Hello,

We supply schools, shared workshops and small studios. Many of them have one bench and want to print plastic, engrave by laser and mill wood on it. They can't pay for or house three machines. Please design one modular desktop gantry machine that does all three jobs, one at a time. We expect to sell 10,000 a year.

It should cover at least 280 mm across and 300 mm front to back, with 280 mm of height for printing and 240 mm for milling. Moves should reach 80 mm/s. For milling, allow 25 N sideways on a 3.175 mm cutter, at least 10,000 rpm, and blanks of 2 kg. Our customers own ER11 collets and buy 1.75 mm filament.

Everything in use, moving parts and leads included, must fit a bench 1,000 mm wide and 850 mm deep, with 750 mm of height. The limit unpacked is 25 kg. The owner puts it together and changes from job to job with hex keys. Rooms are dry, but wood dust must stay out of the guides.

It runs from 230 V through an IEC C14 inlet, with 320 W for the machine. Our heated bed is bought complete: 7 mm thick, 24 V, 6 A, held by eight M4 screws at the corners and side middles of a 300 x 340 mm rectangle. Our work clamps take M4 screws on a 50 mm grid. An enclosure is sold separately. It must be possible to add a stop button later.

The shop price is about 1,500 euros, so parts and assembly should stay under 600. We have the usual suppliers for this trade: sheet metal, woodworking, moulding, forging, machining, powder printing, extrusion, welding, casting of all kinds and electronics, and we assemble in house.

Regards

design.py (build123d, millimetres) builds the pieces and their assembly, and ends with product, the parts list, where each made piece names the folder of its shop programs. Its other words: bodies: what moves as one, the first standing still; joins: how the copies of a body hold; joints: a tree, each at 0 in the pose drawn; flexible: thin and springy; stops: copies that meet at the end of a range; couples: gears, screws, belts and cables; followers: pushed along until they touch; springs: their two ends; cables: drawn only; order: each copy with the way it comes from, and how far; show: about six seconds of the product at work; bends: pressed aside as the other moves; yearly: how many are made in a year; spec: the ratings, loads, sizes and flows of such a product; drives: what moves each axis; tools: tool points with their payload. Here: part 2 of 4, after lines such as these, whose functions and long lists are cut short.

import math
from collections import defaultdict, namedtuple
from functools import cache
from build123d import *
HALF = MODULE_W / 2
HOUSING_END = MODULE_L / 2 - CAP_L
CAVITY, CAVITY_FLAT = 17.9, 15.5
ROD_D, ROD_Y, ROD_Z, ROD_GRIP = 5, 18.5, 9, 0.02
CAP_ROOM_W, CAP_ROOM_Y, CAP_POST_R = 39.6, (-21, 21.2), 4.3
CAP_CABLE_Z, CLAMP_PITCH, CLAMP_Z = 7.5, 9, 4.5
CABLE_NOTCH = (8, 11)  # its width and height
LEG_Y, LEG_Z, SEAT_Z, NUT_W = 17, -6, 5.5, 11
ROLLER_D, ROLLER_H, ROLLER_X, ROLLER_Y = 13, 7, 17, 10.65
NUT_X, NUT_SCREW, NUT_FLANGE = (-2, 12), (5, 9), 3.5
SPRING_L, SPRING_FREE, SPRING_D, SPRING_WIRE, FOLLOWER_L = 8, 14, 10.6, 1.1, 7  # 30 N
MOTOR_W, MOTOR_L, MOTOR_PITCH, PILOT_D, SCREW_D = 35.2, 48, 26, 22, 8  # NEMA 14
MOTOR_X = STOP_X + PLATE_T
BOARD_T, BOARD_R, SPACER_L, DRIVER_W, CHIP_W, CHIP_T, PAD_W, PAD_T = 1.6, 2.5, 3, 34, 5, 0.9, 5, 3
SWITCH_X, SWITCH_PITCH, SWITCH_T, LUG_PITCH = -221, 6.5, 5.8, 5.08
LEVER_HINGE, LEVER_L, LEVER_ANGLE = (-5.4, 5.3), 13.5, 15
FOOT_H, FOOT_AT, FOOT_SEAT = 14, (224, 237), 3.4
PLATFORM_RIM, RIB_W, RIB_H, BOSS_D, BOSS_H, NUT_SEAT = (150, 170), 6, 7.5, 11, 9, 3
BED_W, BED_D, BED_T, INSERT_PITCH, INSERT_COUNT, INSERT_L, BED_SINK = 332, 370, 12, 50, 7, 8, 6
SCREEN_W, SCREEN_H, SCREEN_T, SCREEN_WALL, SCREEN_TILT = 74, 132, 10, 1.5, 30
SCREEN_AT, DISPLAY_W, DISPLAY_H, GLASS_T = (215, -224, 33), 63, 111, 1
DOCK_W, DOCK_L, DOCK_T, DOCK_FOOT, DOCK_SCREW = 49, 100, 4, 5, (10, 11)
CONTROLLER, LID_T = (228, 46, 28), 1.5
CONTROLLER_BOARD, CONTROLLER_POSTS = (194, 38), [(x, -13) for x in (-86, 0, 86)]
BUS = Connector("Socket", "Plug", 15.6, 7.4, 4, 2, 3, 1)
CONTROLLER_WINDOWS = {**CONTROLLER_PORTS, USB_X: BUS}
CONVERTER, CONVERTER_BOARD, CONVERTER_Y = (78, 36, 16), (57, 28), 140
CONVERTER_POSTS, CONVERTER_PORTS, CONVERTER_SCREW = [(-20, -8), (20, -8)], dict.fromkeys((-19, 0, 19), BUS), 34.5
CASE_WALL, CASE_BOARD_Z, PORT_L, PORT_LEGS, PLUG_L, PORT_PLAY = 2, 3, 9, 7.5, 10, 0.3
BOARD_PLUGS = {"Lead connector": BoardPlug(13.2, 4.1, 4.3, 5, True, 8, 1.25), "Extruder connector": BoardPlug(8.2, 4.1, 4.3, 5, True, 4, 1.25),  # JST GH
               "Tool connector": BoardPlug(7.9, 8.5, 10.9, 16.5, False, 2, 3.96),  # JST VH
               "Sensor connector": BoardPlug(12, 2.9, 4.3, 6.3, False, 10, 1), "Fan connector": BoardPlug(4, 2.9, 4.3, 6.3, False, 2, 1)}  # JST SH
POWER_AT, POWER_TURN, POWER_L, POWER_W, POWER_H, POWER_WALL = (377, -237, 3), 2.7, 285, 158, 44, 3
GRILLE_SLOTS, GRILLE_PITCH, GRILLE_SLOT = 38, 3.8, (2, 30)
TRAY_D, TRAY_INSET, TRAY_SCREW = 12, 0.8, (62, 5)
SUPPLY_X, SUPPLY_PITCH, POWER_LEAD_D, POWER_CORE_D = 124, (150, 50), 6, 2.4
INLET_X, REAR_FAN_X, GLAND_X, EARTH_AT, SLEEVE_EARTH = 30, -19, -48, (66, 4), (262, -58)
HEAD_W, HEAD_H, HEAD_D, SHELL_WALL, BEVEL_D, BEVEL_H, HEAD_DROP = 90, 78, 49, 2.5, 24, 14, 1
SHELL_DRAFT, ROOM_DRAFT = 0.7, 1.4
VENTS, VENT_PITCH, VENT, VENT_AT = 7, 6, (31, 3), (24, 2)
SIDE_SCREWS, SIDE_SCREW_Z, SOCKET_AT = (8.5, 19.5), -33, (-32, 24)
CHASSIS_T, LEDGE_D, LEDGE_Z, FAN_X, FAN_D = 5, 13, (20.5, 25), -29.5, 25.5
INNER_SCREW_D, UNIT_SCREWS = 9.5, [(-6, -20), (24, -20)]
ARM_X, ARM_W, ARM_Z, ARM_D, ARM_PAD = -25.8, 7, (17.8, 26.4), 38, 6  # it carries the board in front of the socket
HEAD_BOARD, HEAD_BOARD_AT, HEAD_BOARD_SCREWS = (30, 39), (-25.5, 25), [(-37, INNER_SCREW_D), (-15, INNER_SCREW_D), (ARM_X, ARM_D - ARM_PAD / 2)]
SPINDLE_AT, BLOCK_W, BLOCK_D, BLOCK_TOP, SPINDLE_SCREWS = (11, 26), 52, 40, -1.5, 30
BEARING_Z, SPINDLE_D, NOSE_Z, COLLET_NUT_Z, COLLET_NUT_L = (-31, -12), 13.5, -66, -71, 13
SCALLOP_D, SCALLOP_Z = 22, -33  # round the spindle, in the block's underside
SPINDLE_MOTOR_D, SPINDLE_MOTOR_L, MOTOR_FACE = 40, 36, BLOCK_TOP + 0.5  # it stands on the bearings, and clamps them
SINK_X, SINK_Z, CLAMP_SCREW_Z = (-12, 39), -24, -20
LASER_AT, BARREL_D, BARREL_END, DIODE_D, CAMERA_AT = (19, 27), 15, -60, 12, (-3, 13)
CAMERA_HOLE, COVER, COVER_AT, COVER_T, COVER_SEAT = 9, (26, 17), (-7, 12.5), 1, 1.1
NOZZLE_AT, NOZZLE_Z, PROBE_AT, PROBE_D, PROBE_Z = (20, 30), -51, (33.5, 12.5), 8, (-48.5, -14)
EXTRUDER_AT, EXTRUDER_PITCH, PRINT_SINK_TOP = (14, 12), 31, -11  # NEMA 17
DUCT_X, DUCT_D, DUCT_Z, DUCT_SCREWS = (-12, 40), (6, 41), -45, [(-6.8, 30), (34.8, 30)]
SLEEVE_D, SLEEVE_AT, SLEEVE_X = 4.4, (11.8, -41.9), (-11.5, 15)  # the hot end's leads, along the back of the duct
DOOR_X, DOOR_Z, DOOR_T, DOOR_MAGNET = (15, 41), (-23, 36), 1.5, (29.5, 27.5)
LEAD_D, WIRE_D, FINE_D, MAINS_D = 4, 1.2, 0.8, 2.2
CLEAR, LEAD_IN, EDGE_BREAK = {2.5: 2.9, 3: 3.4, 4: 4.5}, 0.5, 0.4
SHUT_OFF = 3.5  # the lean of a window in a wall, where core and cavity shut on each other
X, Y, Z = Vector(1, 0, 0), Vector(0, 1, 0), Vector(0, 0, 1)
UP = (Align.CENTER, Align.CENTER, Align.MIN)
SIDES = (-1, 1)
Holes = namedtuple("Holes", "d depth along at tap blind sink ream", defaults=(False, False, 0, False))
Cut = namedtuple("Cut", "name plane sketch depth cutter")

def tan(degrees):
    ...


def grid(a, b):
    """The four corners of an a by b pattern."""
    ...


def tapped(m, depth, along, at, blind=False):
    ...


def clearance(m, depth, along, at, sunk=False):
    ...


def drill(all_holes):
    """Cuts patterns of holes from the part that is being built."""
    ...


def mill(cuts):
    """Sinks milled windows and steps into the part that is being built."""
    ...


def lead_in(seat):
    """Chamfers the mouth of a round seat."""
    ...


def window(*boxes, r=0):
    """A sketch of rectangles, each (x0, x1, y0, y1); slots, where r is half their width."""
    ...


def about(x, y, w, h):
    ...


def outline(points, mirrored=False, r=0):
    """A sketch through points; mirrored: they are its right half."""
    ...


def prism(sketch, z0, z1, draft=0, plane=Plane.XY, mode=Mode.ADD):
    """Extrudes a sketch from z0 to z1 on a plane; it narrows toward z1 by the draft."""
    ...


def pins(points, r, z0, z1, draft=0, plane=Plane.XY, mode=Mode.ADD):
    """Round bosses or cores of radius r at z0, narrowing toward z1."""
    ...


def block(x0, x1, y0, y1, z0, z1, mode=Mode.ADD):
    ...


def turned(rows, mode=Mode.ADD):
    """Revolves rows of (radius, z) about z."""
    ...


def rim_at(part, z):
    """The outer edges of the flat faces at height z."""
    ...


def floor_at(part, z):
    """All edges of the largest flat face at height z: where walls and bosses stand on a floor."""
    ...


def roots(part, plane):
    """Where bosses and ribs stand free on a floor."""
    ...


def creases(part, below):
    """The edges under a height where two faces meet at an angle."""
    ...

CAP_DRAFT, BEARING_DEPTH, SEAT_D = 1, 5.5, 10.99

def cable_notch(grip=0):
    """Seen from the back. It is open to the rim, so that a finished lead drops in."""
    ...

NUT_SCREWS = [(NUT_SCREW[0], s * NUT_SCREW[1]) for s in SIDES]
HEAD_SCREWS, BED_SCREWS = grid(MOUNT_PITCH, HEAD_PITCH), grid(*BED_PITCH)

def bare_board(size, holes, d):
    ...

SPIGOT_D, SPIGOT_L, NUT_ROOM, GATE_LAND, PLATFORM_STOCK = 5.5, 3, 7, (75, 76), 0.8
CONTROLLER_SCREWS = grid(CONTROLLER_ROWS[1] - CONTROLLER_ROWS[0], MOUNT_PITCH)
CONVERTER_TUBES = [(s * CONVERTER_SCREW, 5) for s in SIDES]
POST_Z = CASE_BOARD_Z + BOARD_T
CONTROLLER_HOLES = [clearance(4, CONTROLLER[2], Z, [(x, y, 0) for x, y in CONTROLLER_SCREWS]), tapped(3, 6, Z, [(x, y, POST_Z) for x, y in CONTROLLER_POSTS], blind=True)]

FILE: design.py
CONVERTER_HOLES = [clearance(3, CONVERTER[2], Z, [(x, y, 0) for x, y in CONVERTER_TUBES]), tapped(3, 6, Z, [(x, y, POST_Z) for x, y in CONVERTER_POSTS], blind=True)]


@cache
def case_outside(size):
    with BuildPart() as case:
        prism(window(about(0, 0, *size[:2]), r=3), 0, size[2], 1.2)
        fillet(rim_at(case, size[2]), 1.5)
    return case.part


def port_windows(size, ports):
    """Open to the rim; each clears its socket by PORT_PLAY at the socket's top."""
    with BuildPart() as windows:
        for x, kind in ports.items():
            top = POST_Z + kind.h
            prism(window(about(x, size[1] / 2 - 1, kind.w + 2 * (PORT_PLAY + top * tan(SHUT_OFF)), 6)), 0, top + (1.2 if kind.plug == "Head plug" else 0.4), SHUT_OFF)
    return windows.part


def case_casting(size, tubes, tube_r, posts, ports):
    length, width, height = size
    roof = height - CASE_WALL
    with BuildPart() as case:
        add(case_outside(size))
        prism(window(about(0, 0, length - 2 * CASE_WALL, width - 2 * CASE_WALL), r=2.2), 0, roof, 2.3, mode=Mode.SUBTRACT)
        pins(tubes, tube_r, 0, roof, -2)
        pins(posts, 2.7, POST_Z, roof, -2)
        fillet(floor_at(case, roof), 0.8)
        pins(tubes, tube_r - 1.8, 0, height, 1.5, mode=Mode.SUBTRACT)
        add(port_windows(size, ports), mode=Mode.SUBTRACT)
    return case.part


@cache
def controller_casting():
    return case_casting(CONTROLLER, CONTROLLER_SCREWS, 3.9, CONTROLLER_POSTS, CONTROLLER_WINDOWS)


@cache
def converter_casting():
    return case_casting(CONVERTER, CONVERTER_TUBES, 3.4, CONVERTER_POSTS, CONVERTER_PORTS)


@cache
def make_controller_case():
    with BuildPart() as case:
        add(controller_casting())
        drill(CONTROLLER_HOLES)
    return case.part


@cache
def make_converter_case():
    with BuildPart() as case:
        add(converter_casting())
        drill(CONVERTER_HOLES)
    return case.part


@cache
def make_controller_lid():
    with BuildPart() as lid:
        prism(window(about(0, 0, *CONTROLLER[:2]), r=3), 0, LID_T)
        pins(CONTROLLER_SCREWS, CLEAR[4] / 2, 0, LID_T, mode=Mode.SUBTRACT)
    return lid.part


@cache
def make_controller_board():
    return bare_board(CONTROLLER_BOARD, CONTROLLER_POSTS, 3.2)


@cache
def make_converter_board():
    return bare_board(CONVERTER_BOARD, CONVERTER_POSTS, 3.2)


# ---------------------------------------------------------------- power module: x runs from its front to its rear
TRAY_PLAY, TRAY_LEAD_IN = (1.2, 0.6), 0.6  # for the tolerance of the sleeve as extruded
TRAY_W, TRAY_H, TRAY_FLOOR, TRAY_PAD = POWER_W - 2 * POWER_WALL - TRAY_PLAY[0], POWER_H - 2 * POWER_WALL - TRAY_PLAY[1], 2, 3.5
TRAY_AT = (TRAY_INSET + TRAY_D, POWER_L - TRAY_INSET - TRAY_D)
TRAY_SCREWS = [(x + s * TRAY_SCREW[1], j * TRAY_SCREW[0]) for s, x in zip(SIDES, TRAY_AT) for j in SIDES]
SUPPLY_SCREWS = [(SUPPLY_X + a, b) for a, b in grid(*SUPPLY_PITCH)]
SLEEVE_HOLES = [clearance(3, POWER_WALL, Z, [(x, y, 0) for x, y in TRAY_SCREWS], sunk=True), clearance(4, POWER_WALL, Z, [(x, y, 0) for x, y in SUPPLY_SCREWS], sunk=True),
                tapped(4, POWER_WALL, Z, [(*SLEEVE_EARTH, 0)])]
TRAY_HOLES = [tapped(3, TRAY_PAD + 0.6, Y, [(s * TRAY_SCREW[0], -TRAY_H / 2, TRAY_SCREW[1]) for s in SIDES])]
REAR_FAN_SCREWS, FAN_POST_Z, EARTH_Z = [(REAR_FAN_X + s * 12, s * 12) for s in SIDES], 5, 2
REAR_HOLES = [tapped(12, TRAY_D - FAN_POST_Z, -Z, [(GLAND_X, 0, TRAY_D)]), tapped(3, TRAY_D - FAN_POST_Z, -Z, [(x, y, TRAY_D) for x, y in REAR_FAN_SCREWS]),
              tapped(4, TRAY_D - EARTH_Z, -Z, [(*EARTH_AT, TRAY_D)])]


SLEEVE_OUTLINES = [(POWER_W, POWER_H, 4), (POWER_W - 2 * POWER_WALL, POWER_H - 2 * POWER_WALL, 1.5)]  # outside and inside: width, height, corner radius


def sleeve_section():
    outer, inner = (window(about(0, POWER_H / 2, w, h), r=r) for w, h, r in SLEEVE_OUTLINES)
    with BuildSketch() as section:
        add(outer)
        add(inner, mode=Mode.SUBTRACT)
    return section.sketch


@cache
def make_power_sleeve():
    with BuildPart() as sleeve:
        prism(sleeve_section(), 0, POWER_L, plane=Plane.YZ)
        chamfer(sleeve.faces().filter_by(Plane.YZ).edges(), EDGE_BREAK)
        drill(SLEEVE_HOLES)
    return sleeve.part


@cache
def tray_outside():
    with BuildPart() as tray:
        for z, draft in ((TRAY_D, 1.4), (0, 40)):
            prism(window(about(0, 0, TRAY_W, TRAY_H), r=1.8), TRAY_LEAD_IN, z, draft)
    return tray.part


@cache
def tray_blank():
    """An end panel: z runs outward, y up."""
    pads = window(*[(s * (TRAY_SCREW[0] - 4.5), s * (TRAY_SCREW[0] + 4.5), 0.6 - TRAY_H / 2, TRAY_PAD - TRAY_H / 2) for s in SIDES], r=1)
    with BuildPart() as tray:
        add(tray_outside())
        prism(window(about(0, 0, TRAY_W - 3.2, TRAY_H - 3.2), r=1.6), 0, TRAY_D - TRAY_FLOOR, 3, mode=Mode.SUBTRACT)
        fillet(rim_at(tray, TRAY_D - TRAY_FLOOR), 0.6)
        prism(pads, TRAY_D - TRAY_FLOOR, 0, 2)
    return tray.part


@cache
def grille_casting():
    slots = window(*[about((k - (GRILLE_SLOTS - 1) / 2) * GRILLE_PITCH, 0, *GRILLE_SLOT) for k in range(GRILLE_SLOTS)], r=GRILLE_SLOT[0] / 2)
    with BuildPart() as grille:
        add(tray_blank())
        prism(slots, TRAY_D - TRAY_FLOOR, TRAY_D, 2, mode=Mode.SUBTRACT)
    return grille.part


@cache
def make_power_grille():
    with BuildPart() as grille:
        add(grille_casting())
        drill(TRAY_HOLES)
    return grille.part


@cache
def rear_casting():
    floor = TRAY_D - TRAY_FLOOR
    vents = window(*[about(REAR_FAN_X + 4 * k, 0, 2.2, h) for k, h in zip(range(-3, 4), (12, 17, 26, 28, 26, 17, 12))], r=1.1)
    with BuildPart() as panel:
        add(tray_blank())
        pins([(GLAND_X, 0)], 9.5, floor, FAN_POST_Z, 5)
        pins([(GLAND_X, 0)], 5.1, FAN_POST_Z, TRAY_D, 4, mode=Mode.SUBTRACT)
        pins(REAR_FAN_SCREWS, 3, floor, FAN_POST_Z, 5)
        pins([EARTH_AT], 4, floor, EARTH_Z, 3.5)
        fillet(roots(panel, Plane.XY.offset(floor)), 0.6)
        pins([EARTH_AT], 1.4, EARTH_Z, TRAY_D, 3, mode=Mode.SUBTRACT)
        prism(vents, floor, TRAY_D, 2, mode=Mode.SUBTRACT)
        prism(window(about(INLET_X, 0, 47.7, 27.7), r=1.5), floor, TRAY_D, 2, mode=Mode.SUBTRACT)  # IEC C14 with switch and fuse
    return panel.part


@cache
def make_power_rear_panel():
    with BuildPart() as panel:
        add(rear_casting())
        drill(TRAY_HOLES + REAR_HOLES)
    return panel.part


# ---------------------------------------------------------------- heads
BACK = Plane.XZ  # sketches in (x, z), extruded along the depth
FROM_TOP, FROM_BELOW = Plane((0, 0, HEAD_H / 2), X, Z), Plane((0, 0, -HEAD_H / 2), X, -Z)  # in (x, -d) and (x, d)
FROM_SIDE = {s: Plane((s * HEAD_W / 2, 0, 0), s * Y, s * X) for s in SIDES}  # in (-s d, z)
FROM_FRONT = BACK.offset(HEAD_D)
SIDE_FACE = {d: HEAD_W / 2 - d * tan(SHELL_DRAFT) for d in SIDE_SCREWS}
SHELL_HOLES = [clearance(2.5, SHELL_WALL + 0.3, -s * X, [(s * SIDE_FACE[d], -d, SIDE_SCREW_Z) for d in SIDE_SCREWS], sunk=True) for s in SIDES]
SHELL_CUTS = [Cut("plug window", FROM_TOP, window((SOCKET_AT[0] - 5.5, SOCKET_AT[0] + 9.5, -SOCKET_AT[1] - 8.5, -SOCKET_AT[1] + 8.5), r=2.5), 4, 4),
              *[Cut("vents", FROM_SIDE[s], window(*[about(-s * VENT_AT[0], VENT_AT[1] + (k - (VENTS - 1) / 2) * VENT_PITCH, *VENT) for k in range(VENTS)], r=VENT[1] / 2), 4, 3) for s in SIDES]]
BLOCK_X = (SPINDLE_AT[0] - BLOCK_W / 2, SPINDLE_AT[0] + BLOCK_W / 2)
MILLING_CUTS = [Cut("spindle window", FROM_BELOW, window((BLOCK_X[0] - 0.7, BLOCK_X[1] + 0.7, -4, BLOCK_D + 0.7), r=2.1), 13.5, 4)]
LASER_CUTS = [Cut("barrel hole", FROM_BELOW, window(about(*LASER_AT, 17.5, 17.5), r=8.75), 11, 6),
              Cut("camera hole", FROM_BELOW, window(about(*CAMERA_AT, CAMERA_HOLE + 1, CAMERA_HOLE + 1), r=CAMERA_HOLE / 2 + 0.5), 4, 6),
              Cut("cover seat", FROM_BELOW, window(about(*COVER_AT, COVER[0] + 0.6, COVER[1] + 0.6), r=2.1), COVER_SEAT, 4)]
PRINT_CUTS = [Cut("duct window", FROM_BELOW, window((DUCT_X[0] - 0.5, DUCT_X[1] + 0.5, -4, DUCT_D[1] + 0.5), r=3), 14, 4),  # open to the back, so that the shell slides off
              Cut("lead window", FROM_BELOW, window((DUCT_X[0] - 5.5, DUCT_X[0] + 3, -4, SLEEVE_AT[0] + 4), r=2.1), 4, 4),
              Cut("intake slots", FROM_BELOW, window(*[about(x, 13, 3, 14) for x in (-36, -29, -22)], r=1.5), 4, 3),
              Cut("door opening", FROM_FRONT, window((DOOR_X[0] + 1.5, DOOR_X[1] - 1.5, DOOR_Z[0] + 1.5, DOOR_Z[1] - 2), r=2.1), SHELL_WALL + 0.5, 4),
              Cut("door rebate", FROM_FRONT, window((*DOOR_X, *DOOR_Z), r=2.1), DOOR_T, 4),
              Cut("finger slot", FROM_BELOW, window((DOOR_X[0], DOOR_X[0] + 15, HEAD_D - 6, HEAD_D - 3), r=1.5), 12, 3)]
FILAMENT_HOLE = [Holes(3, SHELL_WALL + 0.6, -Z, [(NOZZLE_AT[0], -NOZZLE_AT[1], HEAD_H / 2 - 0.3)])]


def bevel(inset):
    """What the bevel takes off the lower front edge, seen from the side."""
    slope = BEVEL_H / (HEAD_D - BEVEL_D)
    z = lambda d: -HEAD_H / 2 + (d - BEVEL_D) * slope + inset * math.hypot(1, slope)
    return outline([(0, z(0)), (-HEAD_D - 1, z(HEAD_D + 1)), (-HEAD_D - 1, z(0))])


@cache
def shell_outside():
    with BuildPart() as shell:
        prism(window(about(0, 0, HEAD_W, HEAD_H)), 0, HEAD_D, SHELL_DRAFT, BACK)
        prism(bevel(0), -HEAD_W, HEAD_W, plane=Plane.YZ, mode=Mode.SUBTRACT)
        fillet([e for e in shell.edges() if e.center().Y < -1], 1.2)
    return shell.part


@cache
def shell_casting():
    with BuildPart() as room:
        prism(window(about(0, 0, HEAD_W - 2 * SHELL_WALL, HEAD_H - 2 * SHELL_WALL)), 0, HEAD_D - SHELL_WALL, ROOM_DRAFT, BACK)
        prism(bevel(SHELL_WALL), -HEAD_W, HEAD_W, plane=Plane.YZ, mode=Mode.SUBTRACT)
        fillet([e for e in room.edges() if e.center().Y < -1], 1)
    with BuildPart() as shell:
        add(shell_outside())
        add(room.part, mode=Mode.SUBTRACT)
    return shell.part


def shell(cuts, holes=()):
    with BuildPart() as part:
        add(shell_casting())
        mill(SHELL_CUTS + cuts)
        drill([*SHELL_HOLES, *holes])
    return part.part


@cache
def make_milling_shell():
    return shell(MILLING_CUTS)


@cache
def make_laser_shell():
    return shell(LASER_CUTS)


@cache
def make_print_shell():
    return shell(PRINT_CUTS, FILAMENT_HOLE)


COVER_HOLE = (CAMERA_AT[0] - COVER_AT[0], COVER_AT[1] - CAMERA_AT[1])


@cache
def make_camera_cover():
    with BuildPart() as cover:
        prism(window(about(0, 0, *COVER), r=1.8), 0, COVER_T)
        pins([COVER_HOLE], CAMERA_HOLE / 2, 0, COVER_T, mode=Mode.SUBTRACT)
    return cover.part


CHASSIS_PLAY = 0.6  # for two castings and their paint
CHASSIS_W, CHASSIS_H, POST_W, POST_H, POST_D = HEAD_W - 2 * SHELL_WALL - CHASSIS_PLAY, HEAD_H - 2 * SHELL_WALL - CHASSIS_PLAY, 4.6, 7.4, 23
FAN_PITCH, FAN_RIB = 32, 5
FAN_SCREWS = [(-INNER_SCREW_D, s * FAN_PITCH / 2) for s in SIDES]
EXTRUDER_SCREWS = [(EXTRUDER_AT[0] + s * EXTRUDER_PITCH / 2, EXTRUDER_AT[1] + s * EXTRUDER_PITCH / 2) for s in SIDES]
MOUNT_SCREWS = [(x, z + HEAD_DROP) for x, z in HEAD_SCREWS]
OVER_LEDGE, CUTTER_ROOM = Plane.XY.offset(ARM_Z[1] + 0.1), CHASSIS_T + 0.2
FAN_SEAT = Cut("fan seat", Plane((FAN_X - 1.5, 0, 0), -Y, -X), window((CUTTER_ROOM, LEDGE_D + 3, -LEDGE_Z[0] - 4, LEDGE_Z[0] - 0.2), r=2.1), 1.5, 4)
BOARD_SEATS = [Cut("board seats", OVER_LEDGE, window((-HEAD_W / 2, -6, -CUTTER_ROOM, -LEDGE_D - 1), about(ARM_X, ARM_PAD / 2 - ARM_D, 16, ARM_PAD + 3), r=3.1), OVER_LEDGE.origin.Z - LEDGE_Z[1], 6),
               Cut("room under the board", OVER_LEDGE, window((ARM_X - 8, ARM_X + 8, -LEDGE_D - 0.4, ARM_PAD - ARM_D), r=3.1), OVER_LEDGE.origin.Z - LEDGE_Z[1] + 1.5, 6)]
CHASSIS_HOLES = [
    tapped(4, CHASSIS_T, -Y, [(x, 0, z) for x, z in MOUNT_SCREWS]),
    clearance(3, CHASSIS_T, -Y, [(x, 0, z) for x, z in UNIT_SCREWS + EXTRUDER_SCREWS], sunk=True),
    clearance(3, CHASSIS_T, -Y, [(PROBE_AT[0], 0, CLAMP_SCREW_Z)]),  # for the key that clamps the print head's probe
    tapped(3, FAN_RIB + 0.3, X, [(FAN_X, y, z) for y, z in FAN_SCREWS]),
    *[tapped(2.5, LEDGE_Z[1] - z + 0.3, -Z, [(x, -d, LEDGE_Z[1]) for x, d in row]) for z, row in ((LEDGE_Z[0], HEAD_BOARD_SCREWS[:2]), (ARM_Z[0], HEAD_BOARD_SCREWS[2:]))],
    *[tapped(2.5, POST_W + 0.3, -s * X, [(s * (CHASSIS_W / 2 - d * tan(ROOM_DRAFT)), -d, SIDE_SCREW_Z) for d in SIDE_SCREWS]) for s in SIDES],
]


@cache
def chassis_casting():
    w, h = CHASSIS_W / 2, CHASSIS_H / 2
    rib = window((FAN_X - 0.6, FAN_X + FAN_RIB, -LEDGE_Z[0], LEDGE_Z[0] + 3), r=1)
    ledge = window((HEAD_BOARD_SCREWS[0][0] - 3.5, HEAD_BOARD_SCREWS[1][0] + 3.5, LEDGE_Z[0] + 0.2, LEDGE_Z[1] + 0.6), r=1)
    with BuildPart() as posts:
        prism(window(*[(s * (w - POST_W), s * (w + 2), -h - 2, POST_H - h) for s in SIDES], r=1), CHASSIS_T, POST_D, 1.5, BACK)
        prism(window((-w, w, -h, h), r=1.4), 0, POST_D, ROOM_DRAFT, BACK, mode=Mode.INTERSECT)
    with BuildPart() as chassis:
        prism(window((-w, w, -h, h), r=1.4), 0, CHASSIS_T, ROOM_DRAFT, BACK)
        add(posts.part)
        prism(rib, CHASSIS_T, LEDGE_D, 2, BACK)
        prism(ledge, CHASSIS_T, LEDGE_D, 2, BACK)
        fillet(roots(chassis, BACK.offset(CHASSIS_T)), 0.6)
        prism(window((ARM_X - ARM_W / 2, ARM_X + ARM_W / 2, *ARM_Z), r=1.5), CHASSIS_T, ARM_D, 1.5, BACK)
    return chassis.part


@cache
def make_head_chassis():
    with BuildPart() as chassis:
        add(chassis_casting())
        mill([FAN_SEAT, *BOARD_SEATS])
        drill(CHASSIS_HOLES)
    return chassis.part


# Each lead has its plug on the head board: the piece, its x and d, its turn, and whether it hangs under the board.
HEAD_PLUGS = {"tool": ("Tool connector", (-16.5, 39.5), 0, True), "sensors": ("Sensor connector", (-13.6, 23.5), 90, True), "fan": ("Fan connector", (-25.5, 41.6), 0, True),
              "blower": ("Fan connector", (-19.5, 27.3), 0, True), "extruder": ("Extruder connector", (-29.6, 10.7), 90, False)}
HEAD_BOARD_HOLES = [(x - HEAD_BOARD_AT[0], HEAD_BOARD_AT[1] - d) for x, d in HEAD_BOARD_SCREWS]


@cache
def make_head_board():
    (x, d), pitch = HEAD_PLUGS["tool"][1], BOARD_PLUGS["Tool connector"].pitch
    with BuildPart() as board:
        add(bare_board(HEAD_BOARD, HEAD_BOARD_HOLES, 2.7))
        pins([(x - HEAD_BOARD_AT[0] + s * pitch / 2, HEAD_BOARD_AT[1] - d - 0.55) for s in SIDES], 0.85, 0, BOARD_T, mode=Mode.SUBTRACT)  # for the tool connector's legs
    return board.part


UNIT_HOLES = [tapped(3, 8, -Y, [(x, -CHASSIS_T, z) for x, z in UNIT_SCREWS], blind=True)]
MOTOR_SCREWS = [(SPINDLE_AT[0] + s * SPINDLE_SCREWS / 2, SPINDLE_AT[1]) for s in SIDES]
MOTOR_SCREW_Z, SPINDLE_BEARING, SPINDLE_SEAT, SPINDLE_ROOM = -32, (10, 22, 6), 22.01, 19  # two 6900 bearings in an H7 seat
STACK_TOP = BEARING_Z[1] + SPINDLE_BEARING[2]
BLOCK_TOP_PLANE = Plane.XY.offset(BLOCK_TOP)
BLOCK_CUTS = [Cut("spindle hole", BLOCK_TOP_PLANE, window(about(SPINDLE_AT[0], -SPINDLE_AT[1], SPINDLE_ROOM, SPINDLE_ROOM), r=SPINDLE_ROOM / 2), BLOCK_TOP + HEAD_H / 2, 10),
              Cut("bearing seat", BLOCK_TOP_PLANE, window(about(SPINDLE_AT[0], -SPINDLE_AT[1], SPINDLE_SEAT, SPINDLE_SEAT), r=SPINDLE_SEAT / 2), BLOCK_TOP - BEARING_Z[0], 10),
              Cut("counterbores", FROM_BELOW, window(*[about(x, d, 6.5, 6.5) for x, d in MOTOR_SCREWS], r=3.25), MOTOR_SCREW_Z + HEAD_H / 2, 4),
              Cut("scallop", FROM_BELOW, window(about(*SPINDLE_AT, SCALLOP_D, SCALLOP_D), r=SCALLOP_D / 2), SCALLOP_Z + HEAD_H / 2, 10)]
BLOCK_HOLES = [clearance(3, BLOCK_TOP - MOTOR_SCREW_Z, -Z, [(x, -d, BLOCK_TOP) for x, d in MOTOR_SCREWS])]


def block_section():
    low = -HEAD_H / 2 + 0.2
    return outline([(-CHASSIS_T, low), (-BEVEL_D - 0.4, low), (-BLOCK_D, -HEAD_H / 2 + (BLOCK_D - BEVEL_D) * BEVEL_H / (HEAD_D - BEVEL_D)), (-BLOCK_D, BLOCK_TOP), (-CHASSIS_T, BLOCK_TOP)], r=0.5)


@cache
def make_spindle_block():
    with BuildPart() as part:
        prism(block_section(), *BLOCK_X, plane=Plane.YZ)
        mill(BLOCK_CUTS)
        lead_in(BLOCK_CUTS[1])
        drill(BLOCK_HOLES + UNIT_HOLES)
    return part.part


THREAD_D, THREAD_PITCH, THREAD_L, RELIEF = 14, 0.75, 9, (12.6, 2)  # ER11 nut, M14 x 0.75
COLLET_D, COLLET_ANGLE, COLLET_BORE, COLLET_DEPTH = 11, 8, 7.5, 19  # ER11 seat
TAPER_L = (COLLET_D - COLLET_BORE) / 2 / tan(COLLET_ANGLE)
JOURNAL_D, SHOULDER_D, SPINDLE_TOP = 10.004, 12.5, MOTOR_FACE - 0.6  # k5
LOCK_THREAD, LOCK_RELIEF, LOCK_NUT = (10, 0.75), (8.9, STACK_TOP - 0.6, 1.1), (18, 4)  # lock nut KM0; the relief's diameter, z and width
SHAFT_D, SHAFT_FLAT, COUPLING_BORE, COUPLING_L, DRIVE_SLOT = 4, 1.5, 6.5, 6, (2, 2.2)
SPINDLE_GROOVE = (NOSE_Z + 15, 0.5, 0.3)  # z, width, depth
SPINDLE_HOLES = [Holes(COLLET_BORE, COLLET_DEPTH, Z, [(0, 0, NOSE_Z)], blind=True), Holes(COUPLING_BORE, COUPLING_L + 1, -Z, [(0, 0, SPINDLE_TOP)], blind=True)]
SLOT_CUT = Cut("drive slot", Plane.XY.offset(SPINDLE_TOP), window(about(0, 0, 14, DRIVE_SLOT[0]), r=DRIVE_SLOT[0] / 2), DRIVE_SLOT[1], DRIVE_SLOT[0])
SPANNER_AF, SPANNER_Z = 12, (NOSE_Z + THREAD_L, sum(SPINDLE_GROOVE[:2]))  # the spindle is held here while its nut is turned
SPANNER_FLATS = [Cut("spanner flat", Plane((s * THREAD_D / 2, 0, 0), Z, s * X), window((*SPANNER_Z, -8, 8), r=3.1), (THREAD_D - SPANNER_AF) / 2, 6) for s in SIDES]


@cache
def make_spindle():
    t, r, j, run = THREAD_D / 2, SPINDLE_D / 2, JOURNAL_D / 2, NOSE_Z + THREAD_L
    z, w, deep = SPINDLE_GROOVE
    lock, (neck, low, wide) = LOCK_THREAD[0] / 2, LOCK_RELIEF
    with BuildPart() as spindle:
        turned([(0, NOSE_Z), (t - 0.6, NOSE_Z), (t, NOSE_Z + 0.6), (t, run), (RELIEF[0] / 2, run), (RELIEF[0] / 2, run + RELIEF[1]), (r, run + RELIEF[1]),
                (r, z), (r - deep, z), (r - deep, z + w), (r, z + w), (r, BEARING_Z[0] - 0.5), (SHOULDER_D / 2, BEARING_Z[0]),
                (j, BEARING_Z[0]), (j, low), (neck / 2, low), (neck / 2, low + wide), (lock, low + wide), (lock, SPINDLE_TOP - 0.5), (lock - 0.5, SPINDLE_TOP), (0, SPINDLE_TOP)])
        turned([(0, NOSE_Z), (COLLET_D / 2, NOSE_Z), (COLLET_BORE / 2, NOSE_Z + TAPER_L), (0, NOSE_Z + TAPER_L)], mode=Mode.SUBTRACT)
        mill([*SPANNER_FLATS, SLOT_CUT])
        drill(SPINDLE_HOLES)
    return spindle.part


# The inner spacer is ground shorter than the outer to suit each pair of bearings, so that the lock nut preloads them; both are drawn at one length
SPACER_W = BEARING_Z[1] - BEARING_Z[0] - SPINDLE_BEARING[2]
SPACER, INNER_SPACER = (19, 21.9, SPACER_W), (10.1, 13.5, SPACER_W)


@cache
def make_bearing_spacer():
    return ring(*SPACER)


@cache
def make_inner_spacer():
    return ring(*INNER_SPACER)


@cache
def make_drive_sleeve():  # on the motor's shaft; its lugs float in the spindle's slot, so that only torque passes
    end = SPINDLE_TOP - COUPLING_L
    with BuildSketch() as bore:
        Circle(SHAFT_D / 2 - 0.03)
        with Locations((0, 0.02 - SHAFT_FLAT)):
            Rectangle(SHAFT_D, SHAFT_D, align=(Align.CENTER, Align.MAX), mode=Mode.SUBTRACT)
    with BuildPart() as sleeve:
        pins([(0, 0)], COUPLING_BORE / 2 - 0.15, SPINDLE_TOP, end, 1)
        prism(window(about(0, 0, LOCK_RELIEF[0] - 0.3, DRIVE_SLOT[0] - 0.2), r=0.4), SPINDLE_TOP, SPINDLE_TOP - DRIVE_SLOT[1] + 0.2, 1)
        prism(bore.sketch, SPINDLE_TOP, end, mode=Mode.SUBTRACT)
    return sleeve.part


LASER_SINK_TOP, FIN_T, FIN_PITCH, FIN_D, SPINE = 16, 2, 6, 43, 18
DIODE_L, DIODE_TOP, BARREL_THREAD, BARREL_RELIEF = 30, LASER_SINK_TOP + 2, (10, 11), (8, 1.5)
LASER_HOLES = [Holes(DIODE_D, DIODE_L - 1, -Z, [(LASER_AT[0], -LASER_AT[1], LASER_SINK_TOP)], blind=True, ream=True),
               tapped(BARREL_THREAD[0], BARREL_THREAD[1], Z, [(LASER_AT[0], -LASER_AT[1], SINK_Z)])]


def laser_sink_section():
    fins = [(-CHASSIS_T - 1, -FIN_D, z - FIN_T, z) for z in range(LASER_SINK_TOP, SINK_Z + 12, -FIN_PITCH)]
    return window((-CHASSIS_T, -FIN_D + 3, SINK_Z, SINK_Z + 8), (-LASER_AT[1] - SPINE / 2, -LASER_AT[1] + SPINE / 2, SINK_Z + 1, LASER_SINK_TOP - 1), *fins, r=0.6)


@cache
def make_laser_sink():
    with BuildPart() as sink:
        prism(laser_sink_section(), *SINK_X, plane=Plane.YZ)
        drill(LASER_HOLES + UNIT_HOLES)
    return sink.part


BEAM_D = 6
BARREL_MOUTH = [Holes(9, 20, Z, [(0, 0, BARREL_END)], blind=True)]


@cache
def make_laser_barrel():
    r, s, top = BARREL_D / 2, BARREL_THREAD[0] / 2, SINK_Z + BARREL_THREAD[1]
    neck, run = BARREL_RELIEF[0] / 2, SINK_Z + BARREL_RELIEF[1]
    with BuildPart() as barrel:
        turned([(BEAM_D / 2, BARREL_END), (r - 0.5, BARREL_END), (r, BARREL_END + 0.5), (r, SINK_Z), (neck, SINK_Z), (neck, run), (s, run), (s, top - 0.5), (s - 0.5, top), (BEAM_D / 2, top)])
        drill(BARREL_MOUTH)
    return barrel.part


THROAT_D, SLIP = 6, 0.02  # heat break and probe slide in their bores with this play a side
HOT_PLUG, HOT_PLUG_AT, HOT_PLUG_PITCH = (11, 5, 16), (-18, -28, -20), 2.5
THROAT_TOP, FILAMENT_WAY, TUBE_D, TUBE_Z = PRINT_SINK_TOP + 4, 2, 4, (-17, EXTRUDER_AT[1] - 4)
TUBE_NOSE, FUNNEL_D, FUNNEL_ANGLE = (3.4, 1.5), 3, 60
PRINT_SINK_HOLES = [Holes(THROAT_D, PRINT_SINK_TOP - SINK_Z, -Z, [(NOZZLE_AT[0], -NOZZLE_AT[1], PRINT_SINK_TOP)], ream=True),
                    tapped(3, FIN_D - NOZZLE_AT[1] - 2, Y, [(NOZZLE_AT[0], -FIN_D, CLAMP_SCREW_Z)]),
                    tapped(3, 7, Z, [(x, -d, SINK_Z) for x, d in DUCT_SCREWS], blind=True),
                    Holes(PROBE_D, PRINT_SINK_TOP - SINK_Z, Z, [(PROBE_AT[0], -PROBE_AT[1], SINK_Z)], ream=True),
                    tapped(3, PROBE_AT[1] - PROBE_D / 2 - CHASSIS_T + 0.4, -Y, [(PROBE_AT[0], -CHASSIS_T, CLAMP_SCREW_Z)])]

def print_sink_section():
    fins = [(-d, -d - FIN_T, SINK_Z + 1, PRINT_SINK_TOP) for d in (5.5, 11.5, 17.5)]
    return window((-CHASSIS_T, -FIN_D, SINK_Z, SINK_Z + 8), (-NOZZLE_AT[1] - 4.5, -NOZZLE_AT[1] + 4.5, SINK_Z + 1, PRINT_SINK_TOP), *fins, r=0.6)


@cache
def make_print_sink():
    with BuildPart() as sink:
        prism(print_sink_section(), *SINK_X, plane=Plane.YZ)
        drill(PRINT_SINK_HOLES + UNIT_HOLES)
    return sink.part


@cache
def make_filament_guide():  # it reaches up between the drive wheels
    (low, top), r, bore = TUBE_Z, TUBE_D / 2, FILAMENT_WAY / 2
    with BuildPart() as guide:
        turned([(bore, low), (r, low), (r, top - TUBE_NOSE[1]), (TUBE_NOSE[0] / 2, top), (FUNNEL_D / 2, top), (bore, top - (FUNNEL_D / 2 - bore) / tan(FUNNEL_ANGLE / 2))])
    return guide.part


# The duct's left half is an air chamber, shut by a cross wall and by the sink. The blower fills it, and its one outlet aims at the nozzle.
DUCT_WALL, DUCT_SEAT, HOT_WELL = 1.5, -26, (12, 28, 8, 36)
DUCT_FILLET, DUCT_ROUND = DUCT_WALL / 2, DUCT_WALL  # in its inside corners, and on its outside edges
DUCT_INLET, CROSS_WALL = (10, 20, -30), (9.6, 11.6)
OUTLET_D, OUTLET_X, OUTLET_H = (24.5, 35.5), (5, 7.5, 11.4), 3.5
SLEEVE_WAY = (SLEEVE_AT[0] + SLEEVE_D / 2 + 0.6, SLEEVE_AT[1] + SLEEVE_D / 2 + 0.3)
DUCT_BOSSES = [(x, -d) for x, d in DUCT_SCREWS]


@cache
def duct_body(inset):
    nose = outline([(-DUCT_D[1] - 1, DUCT_Z + 8 + 2 * inset), (-DUCT_D[1] + 4 + 1.1 * inset, DUCT_Z - 1), (-DUCT_D[1] - 1, DUCT_Z - 1)])
    with BuildPart() as body:
        prism(window((DUCT_X[0] + inset, DUCT_X[1] - inset, inset - DUCT_D[1], -inset - DUCT_D[0]), r=3 - inset), SINK_Z, DUCT_Z + inset, 1.2)
        prism(nose, -HEAD_W, HEAD_W, plane=Plane.YZ, mode=Mode.SUBTRACT)
    return body.part


@cache
def duct_outside():
    left, lip, right = OUTLET_X
    with BuildPart() as outlet:
        prism(window((left - 1, right + 1, -OUTLET_D[1], -OUTLET_D[0])), DUCT_Z, DUCT_Z + OUTLET_H + 1, 2)
        prism(outline([(left, DUCT_Z), (right, DUCT_Z), (lip, DUCT_Z + OUTLET_H)]), 0, HEAD_D, plane=BACK, mode=Mode.INTERSECT)
    with BuildPart() as sleeve_way:
        prism(window((DUCT_X[0] - 2, HOT_WELL[0] + 1, -SLEEVE_WAY[0], 0)), DUCT_Z, SLEEVE_WAY[1], SHUT_OFF)
        fillet(sleeve_way.edges().filter_by(Axis.X).group_by(Axis.Z)[-1], DUCT_FILLET)
    with BuildPart() as duct:
        add(duct_body(0))
        fillet(creases(duct, SINK_Z), DUCT_ROUND)
        pins(DUCT_BOSSES, 3.2, DUCT_Z, DUCT_SEAT, 0.7, mode=Mode.SUBTRACT)
        add([sleeve_way.part, outlet.part], mode=Mode.SUBTRACT)
    return duct.part


@cache
def duct_windows():  # the blower's inlet, and the notch that clears the chassis
    with BuildPart() as windows:
        prism(window((DUCT_X[0] - 1, DUCT_X[0] + 4, -DUCT_INLET[1], -DUCT_INLET[0])), SINK_Z, DUCT_INLET[2], SHUT_OFF)
        prism(window((CHASSIS_W / 2 - POST_W - 1.4, DUCT_X[1] + 2, -POST_D - 1.5, 2 - DUCT_D[0])), SINK_Z, -CHASSIS_H / 2 - 0.5, SHUT_OFF)
    return windows.part


@cache
def make_print_duct():
    floor, (left, lip, _) = DUCT_Z + DUCT_WALL, OUTLET_X
    with BuildPart() as room:
        add(duct_body(DUCT_WALL))
        pins(DUCT_BOSSES, 4.7, DUCT_Z, SINK_Z, 0.7, mode=Mode.SUBTRACT)
        prism(window((*CROSS_WALL, -HEAD_D, 0)), DUCT_Z, SINK_Z, 1, mode=Mode.SUBTRACT)
        prism(window((DUCT_X[0] - 2, sum(CROSS_WALL) / 2, -SLEEVE_WAY[0] - DUCT_WALL, 0)), DUCT_Z, SLEEVE_WAY[1] + DUCT_WALL, SHUT_OFF, mode=Mode.SUBTRACT)
        prism(window((lip, sum(CROSS_WALL) / 2, -HEAD_D, DUCT_WALL - OUTLET_D[0])), DUCT_Z, DUCT_Z + OUTLET_H + 1.2, 1.5, mode=Mode.SUBTRACT)  # the outlet's hood
    with BuildPart() as chambers:
        for chamber in room.solids():
            add(chamber.fillet(DUCT_FILLET, creases(chamber, SINK_Z)))
    with BuildPart() as duct:
        add(duct_outside())
        add(chambers.part, mode=Mode.SUBTRACT)
        add(duct_windows(), mode=Mode.SUBTRACT)
        prism(window((*HOT_WELL[:2], -HOT_WELL[3], -HOT_WELL[2] - 0.3), r=1.5), floor + 1, DUCT_Z, 1, mode=Mode.SUBTRACT)
        prism(outline([(left - 2.2, floor), (left + 1.6, DUCT_Z), (left + 1.6, floor)]), OUTLET_D[0] + 0.2, OUTLET_D[1] - 0.2, plane=BACK, mode=Mode.SUBTRACT)  # the ramp into the outlet
        pins([(PROBE_AT[0], -PROBE_AT[1])], PROBE_D / 2 + 0.3, floor + 1, DUCT_Z, 1, mode=Mode.SUBTRACT)
        pins(DUCT_BOSSES, CLEAR[3] / 2, SINK_Z, DUCT_SEAT, mode=Mode.SUBTRACT)
    return duct.part


@cache
def make_print_door():
    with BuildPart() as door:
        prism(window((DOOR_X[0] + 0.2, DOOR_X[1] - 0.2, DOOR_Z[0] + 0.2, DOOR_Z[1] - 0.2), r=2), HEAD_D - DOOR_T, HEAD_D, 1, BACK)
        prism(window((DOOR_X[0] + 2, DOOR_X[0] + 13, DOOR_Z[1] - 3.5, DOOR_Z[1] - 1.5), r=0.6), HEAD_D, HEAD_D + 3, 2, BACK)  # the grip
    return door.part


# ---------------------------------------------------------------- bought parts
@cache
def ring(bore, outside, length):
    with BuildPart() as part:
        Cylinder(outside / 2, length, align=UP)
        Cylinder(bore / 2, length, align=UP, mode=Mode.SUBTRACT)
    return part.part


@cache
def slab(w, d, h, r=0):
    with BuildPart() as part:
        prism(window(about(0, 0, w, d), r=r), 0, h)
    return part.part


@cache
def make_screw(standard, m, length):
    r, tip = m / 2, 0.12 * m
    shank = [(0, -length), (r - tip, -length), (r, tip - length)]
    key = {2: 1.5, 2.5: 2, 3: 2.5, 4: 3}[m] if standard == "ISO4762" else {2.5: 1.5, 3: 2, 4: 2.5}[m] if standard != "ISO4026" else m / 2
    with BuildPart() as screw:
        if standard == "ISO4762":
            head, top = {2: 1.9, 2.5: 2.25, 3: 2.75, 4: 3.5}[m], m
            turned([*shank, (r, 0), (head, 0), (head, 0.9 * top), (head - 0.1 * top, top), (0, top)])
        elif standard == "ISO7380":
            head, top = {2.5: 2.35, 3: 2.85, 4: 3.8}[m], 0.55 * m
            turned([*shank, (r, 0), (head, 0), (head, 0.15 * top), (0.9 * head, 0.4 * top), (0.7 * head, 0.75 * top), (0.42 * head, top), (0, top)])
        elif standard == "ISO10642":
            head, top = 1.12 * m, 0
            turned([*shank, (r, r - head), (head, 0), (0, 0)])
        else:
            top = 0
            turned([*shank, (r, 0), (0, 0)])
        with BuildSketch(Plane.XY.offset(top)):
            RegularPolygon(key / 2, 6, major_radius=False)
        extrude(amount=-0.5 * m if standard != "ISO7380" else -0.4 * m, mode=Mode.SUBTRACT)
    return screw.part


def motor_body(width, corner, length, pitch, shaft):
    a, b = width / 2, width / 2 - corner
    with BuildPart() as motor:
        prism(outline([(b, -a), (a, -b), (a, b), (b, a)], mirrored=True), 0, -length)
        pins([(0, 0)], PILOT_D / 2, 0, 2)
        pins([(0, 0)], shaft / 2 + 0.05, 2, 4 - length, mode=Mode.SUBTRACT)
        for z0, z1 in ((0, -4.5), (-length, 4.5 - length)):
            pins(grid(pitch, pitch), 1.5, z0, z1, mode=Mode.SUBTRACT)
    return motor.part


@cache
def make_motor():
    return motor_body(MOTOR_W, 3, MOTOR_L, MOTOR_PITCH, SCREW_D)


SCREW_END = MOTOR_X + HOUSING_END


@cache
def make_lead_screw():
    r, shoulder, end = SCREW_D / 2, SCREW_END - 0.5, SCREW_END + BEARING_DEPTH + 1  # the journal floats in its bearing; the motor takes the thrust
    with BuildPart() as screw:
        turned([(0, 4.2 - MOTOR_L), (r, 4.2 - MOTOR_L), (r, shoulder - 0.7), (3.3, shoulder), (2.5, shoulder), (2.5, end - 0.4), (2.1, end), (0, end)])
    return screw.part


FINGERS = window(*[(s * (NUT_W / 2 - 1.6), s * NUT_W / 2, NUT_W / 2 - 1.6, NUT_W / 2) for s in SIDES])  # they key the two halves of the nut


@cache
def make_lead_nut():
    with BuildPart() as nut:
        block(*NUT_X, -NUT_W / 2, NUT_W / 2, LEG_Z, NUT_W / 2)
        block(*about(NUT_SCREW[0], 0, 10, 2 * NUT_SCREW[1] + 6.4), LEG_Z - NUT_FLANGE, LEG_Z)
        pins([(0, 0)], SCREW_D / 2 + 0.05, *NUT_X, plane=Plane.YZ, mode=Mode.SUBTRACT)
        pins(NUT_SCREWS, CLEAR[3] / 2, LEG_Z - NUT_FLANGE, LEG_Z, mode=Mode.SUBTRACT)
        prism(FINGERS, NUT_X[0], NUT_X[0] + 5, plane=Plane.YZ, mode=Mode.SUBTRACT)
    return nut.part


# In a column the spring presses the nut the way the gantry's weight does; with the motor's detent, the nuts' drag holds 68 N a column when the power is off.
FOLLOWER_X = (NUT_X[0] - SPRING_L - FOLLOWER_L, NUT_X[0] - SPRING_L)


@cache
def make_backlash_nut():
    with BuildPart() as nut:
        block(*FOLLOWER_X, *about(0, 0, NUT_W, NUT_W))
        prism(FINGERS, FOLLOWER_X[1], NUT_X[0] + 3, plane=Plane.YZ)
        pins([(0, 0)], SCREW_D / 2 + 0.05, *FOLLOWER_X, plane=Plane.YZ, mode=Mode.SUBTRACT)
    return nut.part


@cache
def make_roller():
    with BuildPart() as roller:
        pins([(0, 0)], ROLLER_D / 2, 0.5, ROLLER_H - 0.5)
        pins([(0, 0)], 3.3, 0, ROLLER_H, mode=Mode.SUBTRACT)
        with Locations((0, 0, ROLLER_H / 2)):
            Torus(ROD_Y - ROLLER_Y + 0.05, ROD_D / 2 + 0.05, mode=Mode.SUBTRACT)
    return roller.part


@cache
def make_switch():
    with BuildPart() as switch:
        block(-6.4, 6.4, -1.5, 5, 0, SWITCH_T)
        pins([(s * SWITCH_PITCH / 2, 0) for s in SIDES], 1.05, 0, SWITCH_T, mode=Mode.SUBTRACT)
        pins([LEVER_HINGE], 0.65, 1.2, SWITCH_T - 1.2, mode=Mode.SUBTRACT)
        for x in (-LUG_PITCH, 0, LUG_PITCH):
            block(x - 0.25, x + 0.25, -5, -1.5, 2.3, 3.5)
    return switch.part


@cache
def make_switch_lever():
    with BuildPart() as lever:
        with Locations(Location((*LEVER_HINGE, SWITCH_T / 2), (0, 0, LEVER_ANGLE))):
            Cylinder(0.6, 3.2)
            Box(LEVER_L, 0.3, 3.2, align=(Align.MIN, Align.CENTER, Align.CENTER))
    return lever.part


@cache
def make_grommet():  # moulded onto the module's lead, in the cap's frame
    w, h = CABLE_NOTCH
    inside = -CAP_ROOM_Y[0] - 0.6
    ears = window((-w / 2 - 1.5, w / 2 + 1.5, CAP_CABLE_Z - 2.6, h + 0.8), r=1)
    with BuildPart() as grommet:
        prism(cable_notch(0.02), inside, HALF, plane=Plane.XZ)
        for face, far in ((inside, inside - 1), (HALF, HALF + 1)):
            prism(ears, face, far, plane=Plane.XZ)
        pins([(0, CAP_CABLE_Z)], LEAD_D / 2 - 0.2, CAVITY, HALF + 2, plane=Plane.XZ, mode=Mode.SUBTRACT)
    return grommet.part


@cache
def make_cable_bush():
    with BuildPart() as bush:
        turned([(1.1, SCREEN_WALL + 1), (4, SCREEN_WALL + 1), (4, SCREEN_WALL), (3.05, SCREEN_WALL), (3.05, 0), (2.7, 0), (2.2, -DOCK_T - 1), (1.1, -DOCK_T - 1)])
    return bush.part


@cache
def make_foot():
    with BuildPart() as foot:
        turned([(2.15, 0), (12.5, 0), (10.8, 1.2 - FOOT_H), (9.6, -FOOT_H), (4.5, -FOOT_H), (4.5, -FOOT_SEAT), (2.15, -FOOT_SEAT)])
    return foot.part


@cache
def make_pad_foot():
    with BuildPart() as foot:
        pins([(0, 0)], 5, 0, -POWER_AT[2], 15)
    return foot.part


@cache
def make_platform_nut():
    with BuildPart() as nut:
        with BuildSketch():
            RegularPolygon(3.5, 6, major_radius=False)
        extrude(amount=-NUT_SEAT)
        pins([(0, 0)], SPIGOT_D / 2 + 0.02, 0, SPIGOT_L)
        pins([(0, 0)], 2, -NUT_SEAT, SPIGOT_L, mode=Mode.SUBTRACT)
    return nut.part


@cache
def make_insert():
    with BuildPart() as insert:
        pins([(0, 0)], 4, 0, -INSERT_L)
        pins([(0, 0)], 2, 0, -INSERT_L, mode=Mode.SUBTRACT)
    return insert.part


@cache
def make_fan_frame(size, pitch):
    bore, hub = size / 2 - 1.3, size / 4
    with BuildPart() as frame:
        prism(window(about(0, 0, size, size), r=3), 0, 10)
        pins([(0, 0)], bore, 0, 10, mode=Mode.SUBTRACT)
        pins([(0, 0)], hub, 0, 2)
        with PolarLocations(0, 3):
            Box(bore + 0.5, 3, 2, align=(Align.MIN, Align.CENTER, Align.MIN))
        pins(grid(pitch, pitch), 1.7, 0, 10, mode=Mode.SUBTRACT)
    return frame.part


@cache
def make_fan_rotor(size):
    hub, tip = size / 4, size / 2 - 2.6
    with BuildPart() as rotor:
        pins([(0, 0)], hub, 2.3, 9.5)
        with Locations(*[Rot(0, 0, k * 360 / 7) * Location((hub - 1, 0, 6), (45, 0, 0)) for k in range(7)]):
            Box(tip - hub + 1, 7.5, 0.7, align=(Align.MIN, Align.CENTER, Align.CENTER))
    return rotor.part


NOSE_L, PLUG_GRIP = 6.5, 0.04


def nose_outline(kind, grip=0):
    w, h = (kind.w - 2 + grip) / 2, (kind.h - 1.6 + grip) / 2
    top = {1: [(w, h - 1.5), (w - 1.5, h), (-w, h)], -1: [(w, h), (1.5 - w, h), (-w, h - 1.5)], 0: [(w, h), (1.5, h), (0, h - 1.5), (-1.5, h), (-w, h)]}
    return outline([(-w, -h), (w, -h), *top[kind.key]])


@cache
def make_socket(kind):
    """Its mouth lies on z = 0."""
    with BuildPart() as socket:
        block(*about(0, 0, kind.w, kind.h), -PORT_L, 0)
        prism(nose_outline(kind), 0, -NOSE_L, mode=Mode.SUBTRACT)
    return socket.part


@cache
def make_plug(kind):
    with BuildPart() as plug:
        prism(nose_outline(kind, PLUG_GRIP), 0, -NOSE_L)
        prism(window(about(0, 0, kind.w - 0.6, kind.h + 0.6), r=1.5), 0, PLUG_L)
        block(-2, 2, kind.h / 2, kind.h / 2 + 2, 2, PLUG_L - 2)
    return plug.part


@cache
def make_board_plug(name):  # a socket with its plug in, as one block
    kind = BOARD_PLUGS[name]
    with BuildPart() as pair:
        block(*about(0, 0, kind.w, kind.d), 0, kind.h)
        if kind.side:
            block(1.5 - kind.w / 2, kind.w / 2 - 1.5, -kind.reach, 0, 0.2, kind.h - 0.1)
        else:
            block(*about(0, 0, kind.w - 1, kind.d - 0.4), kind.h, kind.reach)
    return pair.part


HEAD_PLUG_L, BOOT_L = 30, 11.5


@cache
def make_head_plug():
    latch = outline([(4, HEAD_PLUG_L - 0.5), (7.5, HEAD_PLUG_L - 1), (8.6, HEAD_PLUG_L - 5), (8.6, 15), (9.2, 14), (9.2, 11), (8, 10), (8, 2), (6.6, 2), (6.6, HEAD_PLUG_L - 9), (4, HEAD_PLUG_L - 8)])
    with BuildPart() as plug:
        prism(nose_outline(BUS, PLUG_GRIP), 0, -NOSE_L)
        prism(window(about(0, 0, 14, 9), r=2.5), 0, HEAD_PLUG_L)
        prism(window(about(0, 0, 10, 6.5), r=2.5), HEAD_PLUG_L, HEAD_PLUG_L + BOOT_L, 3)
        prism(latch, -3, 3, plane=Plane.YZ)
    return plug.part


@cache
def make_screen_glass():
    with BuildPart() as glass:
        prism(window(about(0, SCREEN_H / 2, SCREEN_W - 2.4, SCREEN_H - 2.4), r=4.8), SCREEN_T - GLASS_T, SCREEN_T)
        block(*about(0, SCREEN_H / 2 + 1, DISPLAY_W, DISPLAY_H), SCREEN_T - GLASS_T, SCREEN_T, mode=Mode.SUBTRACT)
    return glass.part


@cache
def make_display():
    with BuildPart() as display:
        block(*about(0, SCREEN_H / 2 + 1, DISPLAY_W, DISPLAY_H), SCREEN_T - GLASS_T, SCREEN_T)
        block(*about(0, SCREEN_H / 2, DISPLAY_W + 2, DISPLAY_H + 9), SCREEN_T - GLASS_T - 2, SCREEN_T - GLASS_T)
        block(*about(0, SCREEN_H / 2 + 1, 56, 90), SCREEN_T - GLASS_T - 5, SCREEN_T - GLASS_T - 2)  # its computer
    return display.part


SUPPLY, TERMINAL_PITCH, GLAND_IN = (215, 115, 30), 9.5, 8


@cache
def make_supply():
    length, width, height = SUPPLY
    with BuildPart() as supply:
        block(-length / 2, length / 2 - 17, -width / 2, width / 2, 0, height)
        block(*about(0, 0, length, width), 0, 1.5)
        block(length / 2 - 17, length / 2 - 2, -44, 44, 0, height - 13)
        with Locations((length / 2 - 9.5, 0, 0)), GridLocations(1, TERMINAL_PITCH, 1, 10):
            Box(15, 1.5, height - 5, align=UP)
        with Locations((0, 0, height)), GridLocations(12, 1, 14, 1):
            Box(4, 90, 2, mode=Mode.SUBTRACT)
        pins(grid(*SUPPLY_PITCH), 2, 0, 4, mode=Mode.SUBTRACT)
    return supply.part


@cache
def make_inlet():
    with BuildPart() as inlet:
        prism(window(about(0, 0, 51.5, 31), r=2), 0, 3)
        prism(window(about(0, 0, 47.1, 27.1), r=2.3), 0, -24)
        prism(outline([(-21.8, -12.3), (-10.2, -12.3), (-5.2, -7.3), (-5.2, 7.3), (-10.2, 12.3), (-21.8, 12.3)]), 3, -13.5, mode=Mode.SUBTRACT)
        for x, y in ((-15.5, -7), (-15.5, 7), (-11.5, 0)):
            block(*about(x, y, 4, 2), -14, 1.5)
            block(*about(x, y, 4.8, 0.8), -32, -24)
        block(*about(14, 0, 13, 19), 3, 5)  # the rocker
        for s in SIDES:
            prism(outline([(s * 13.3, -TRAY_FLOOR - 0.1), (s * 14.4, -TRAY_FLOOR - 0.1), (s * 13.3, -TRAY_FLOOR - 7)]), -4, 4, plane=Plane.YZ)
    return inlet.part


@cache
def make_gland():
    with BuildPart() as gland:
        turned([(3.1, -GLAND_IN), (6, -GLAND_IN), (6, 5.5), (8.3, 5.5), (8.3, 16), (6, 22), (POWER_LEAD_D / 2 - 0.15, 22), (POWER_LEAD_D / 2 - 0.15, 14), (3.1, 13)])
        with BuildSketch():
            RegularPolygon(7.5, 6, major_radius=False)
            Circle(3.1, mode=Mode.SUBTRACT)
        extrude(amount=3.5)
    return gland.part


TERMINAL_L, TERMINAL_T, WASHER_T = 11.5, 0.8, 0.5


@cache
def make_ring_terminal():
    with BuildPart() as terminal:
        pins([(0, 0)], 4, 0, TERMINAL_T)
        block(-2, 2, 0, TERMINAL_L - 4, 0, TERMINAL_T)
        block(-1.8, 1.8, TERMINAL_L - 4.5, TERMINAL_L, 0, 3.2)
        pins([(0, 0)], 2.15, 0, TERMINAL_T, mode=Mode.SUBTRACT)
    return terminal.part


@cache
def make_nut():
    with BuildPart() as nut:
        with BuildSketch():
            RegularPolygon(3.5, 6, major_radius=False)
            Circle(2, mode=Mode.SUBTRACT)
        extrude(amount=3.2)
    return nut.part


@cache
def make_spindle_motor():
    boss, way, inner, outer = STACK_TOP - MOTOR_FACE, SHAFT_D / 2 + 0.05, SPACER[0] / 2, SPINDLE_BEARING[1] / 2 - 0.02
    with BuildPart() as motor:
        turned([(way, 0), (inner, 0), (inner, boss), (outer, boss), (outer, 0), (SPINDLE_MOTOR_D / 2, 0), (SPINDLE_MOTOR_D / 2, SPINDLE_MOTOR_L - 1), (SPINDLE_MOTOR_D / 2 - 1, SPINDLE_MOTOR_L),
                (0, SPINDLE_MOTOR_L), (0, SPINDLE_MOTOR_L - 3), (way, SPINDLE_MOTOR_L - 3)])
        pins([(s * SPINDLE_SCREWS / 2, 0) for s in SIDES], 1.5, 0, 5, mode=Mode.SUBTRACT)
    return motor.part


@cache
def make_spindle_motor_shaft():
    tip = SPINDLE_TOP - COUPLING_L - 0.4 - MOTOR_FACE
    with BuildPart() as shaft:
        pins([(0, 0)], SHAFT_D / 2 - 0.005, tip, SPINDLE_MOTOR_L - 3.2)
        block(-SHAFT_D, SHAFT_D, -SHAFT_D, -SHAFT_FLAT, tip, SPINDLE_TOP - MOTOR_FACE, mode=Mode.SUBTRACT)
    return shaft.part


@cache
def make_lock_nut():
    (outside, width), r = LOCK_NUT, LOCK_THREAD[0] / 2
    with BuildPart() as nut:
        turned([(r, 0), (INNER_SPACER[1] / 2, 0), (outside / 2, 1.3), (outside / 2, width), (r, width)])
        with PolarLocations(outside / 2, 4):
            Box(3, 3, width, align=UP, mode=Mode.SUBTRACT)
    return nut.part


@cache
def make_collet():
    with BuildPart() as collet:
        turned([(1.6, COLLET_NUT_Z + 0.5), (4, COLLET_NUT_Z + 0.5), (5.5, COLLET_NUT_Z + 3), (4.7, COLLET_NUT_Z + 3), (4.7, NOSE_Z - 1), (COLLET_D / 2 + tan(COLLET_ANGLE), NOSE_Z - 1),
                (COLLET_BORE / 2, NOSE_Z + TAPER_L), (1.6, NOSE_Z + TAPER_L)])
    return collet.part


@cache
def make_collet_nut():
    low, top = COLLET_NUT_Z, COLLET_NUT_Z + COLLET_NUT_L
    with BuildPart() as flats:
        with BuildSketch(Plane.XY.offset(low)):
            Circle(12)
            RegularPolygon(8.5, 6, major_radius=False, mode=Mode.SUBTRACT)
        extrude(amount=6)
    with BuildPart() as nut:
        turned([(3.7, low), (8.3, low), (9.5, low + 1), (9.5, top - 0.5), (9, top), (THREAD_D / 2, top), (THREAD_D / 2, low + 3.3), (5.68, low + 3.3)])
        add(flats.part, mode=Mode.SUBTRACT)
    return nut.part


@cache
def make_diode():
    end = DIODE_TOP - DIODE_L
    with BuildPart() as diode:
        turned([(0, end + 1.5), (3, end + 1.5), (3, end), (DIODE_D / 2 - 0.02, end), (DIODE_D / 2 - 0.02, DIODE_TOP), (0, DIODE_TOP)])
    return diode.part


@cache
def make_camera():
    with BuildPart() as camera:
        block(*about(0, 0, 12, 12), SINK_Z - 5, SINK_Z)
        pins([(0, 0)], 3.8, SINK_Z - 5, SINK_Z - 11.5)
    return camera.part


EXTRUDER_W, EXTRUDER_L = 42.3, 20


@cache
def make_extruder_motor():
    return motor_body(EXTRUDER_W, 4.5, EXTRUDER_L, EXTRUDER_PITCH, 5)


GROOVE_Z = NOZZLE_AT[1] - CHASSIS_T - EXTRUDER_L


@cache
def make_extruder_gear():  # on its shaft
    with BuildPart() as gear:
        turned([(0, 4.2 - EXTRUDER_L), (2.5, 4.2 - EXTRUDER_L), (2.5, 2.4), (5.7, 2.4), (5.7, GROOVE_Z - 1.2), (5.1, GROOVE_Z), (5.7, GROOVE_Z + 1.2), (5.7, 13), (2.5, 13), (2.5, 15), (0, 15)])
    return gear.part
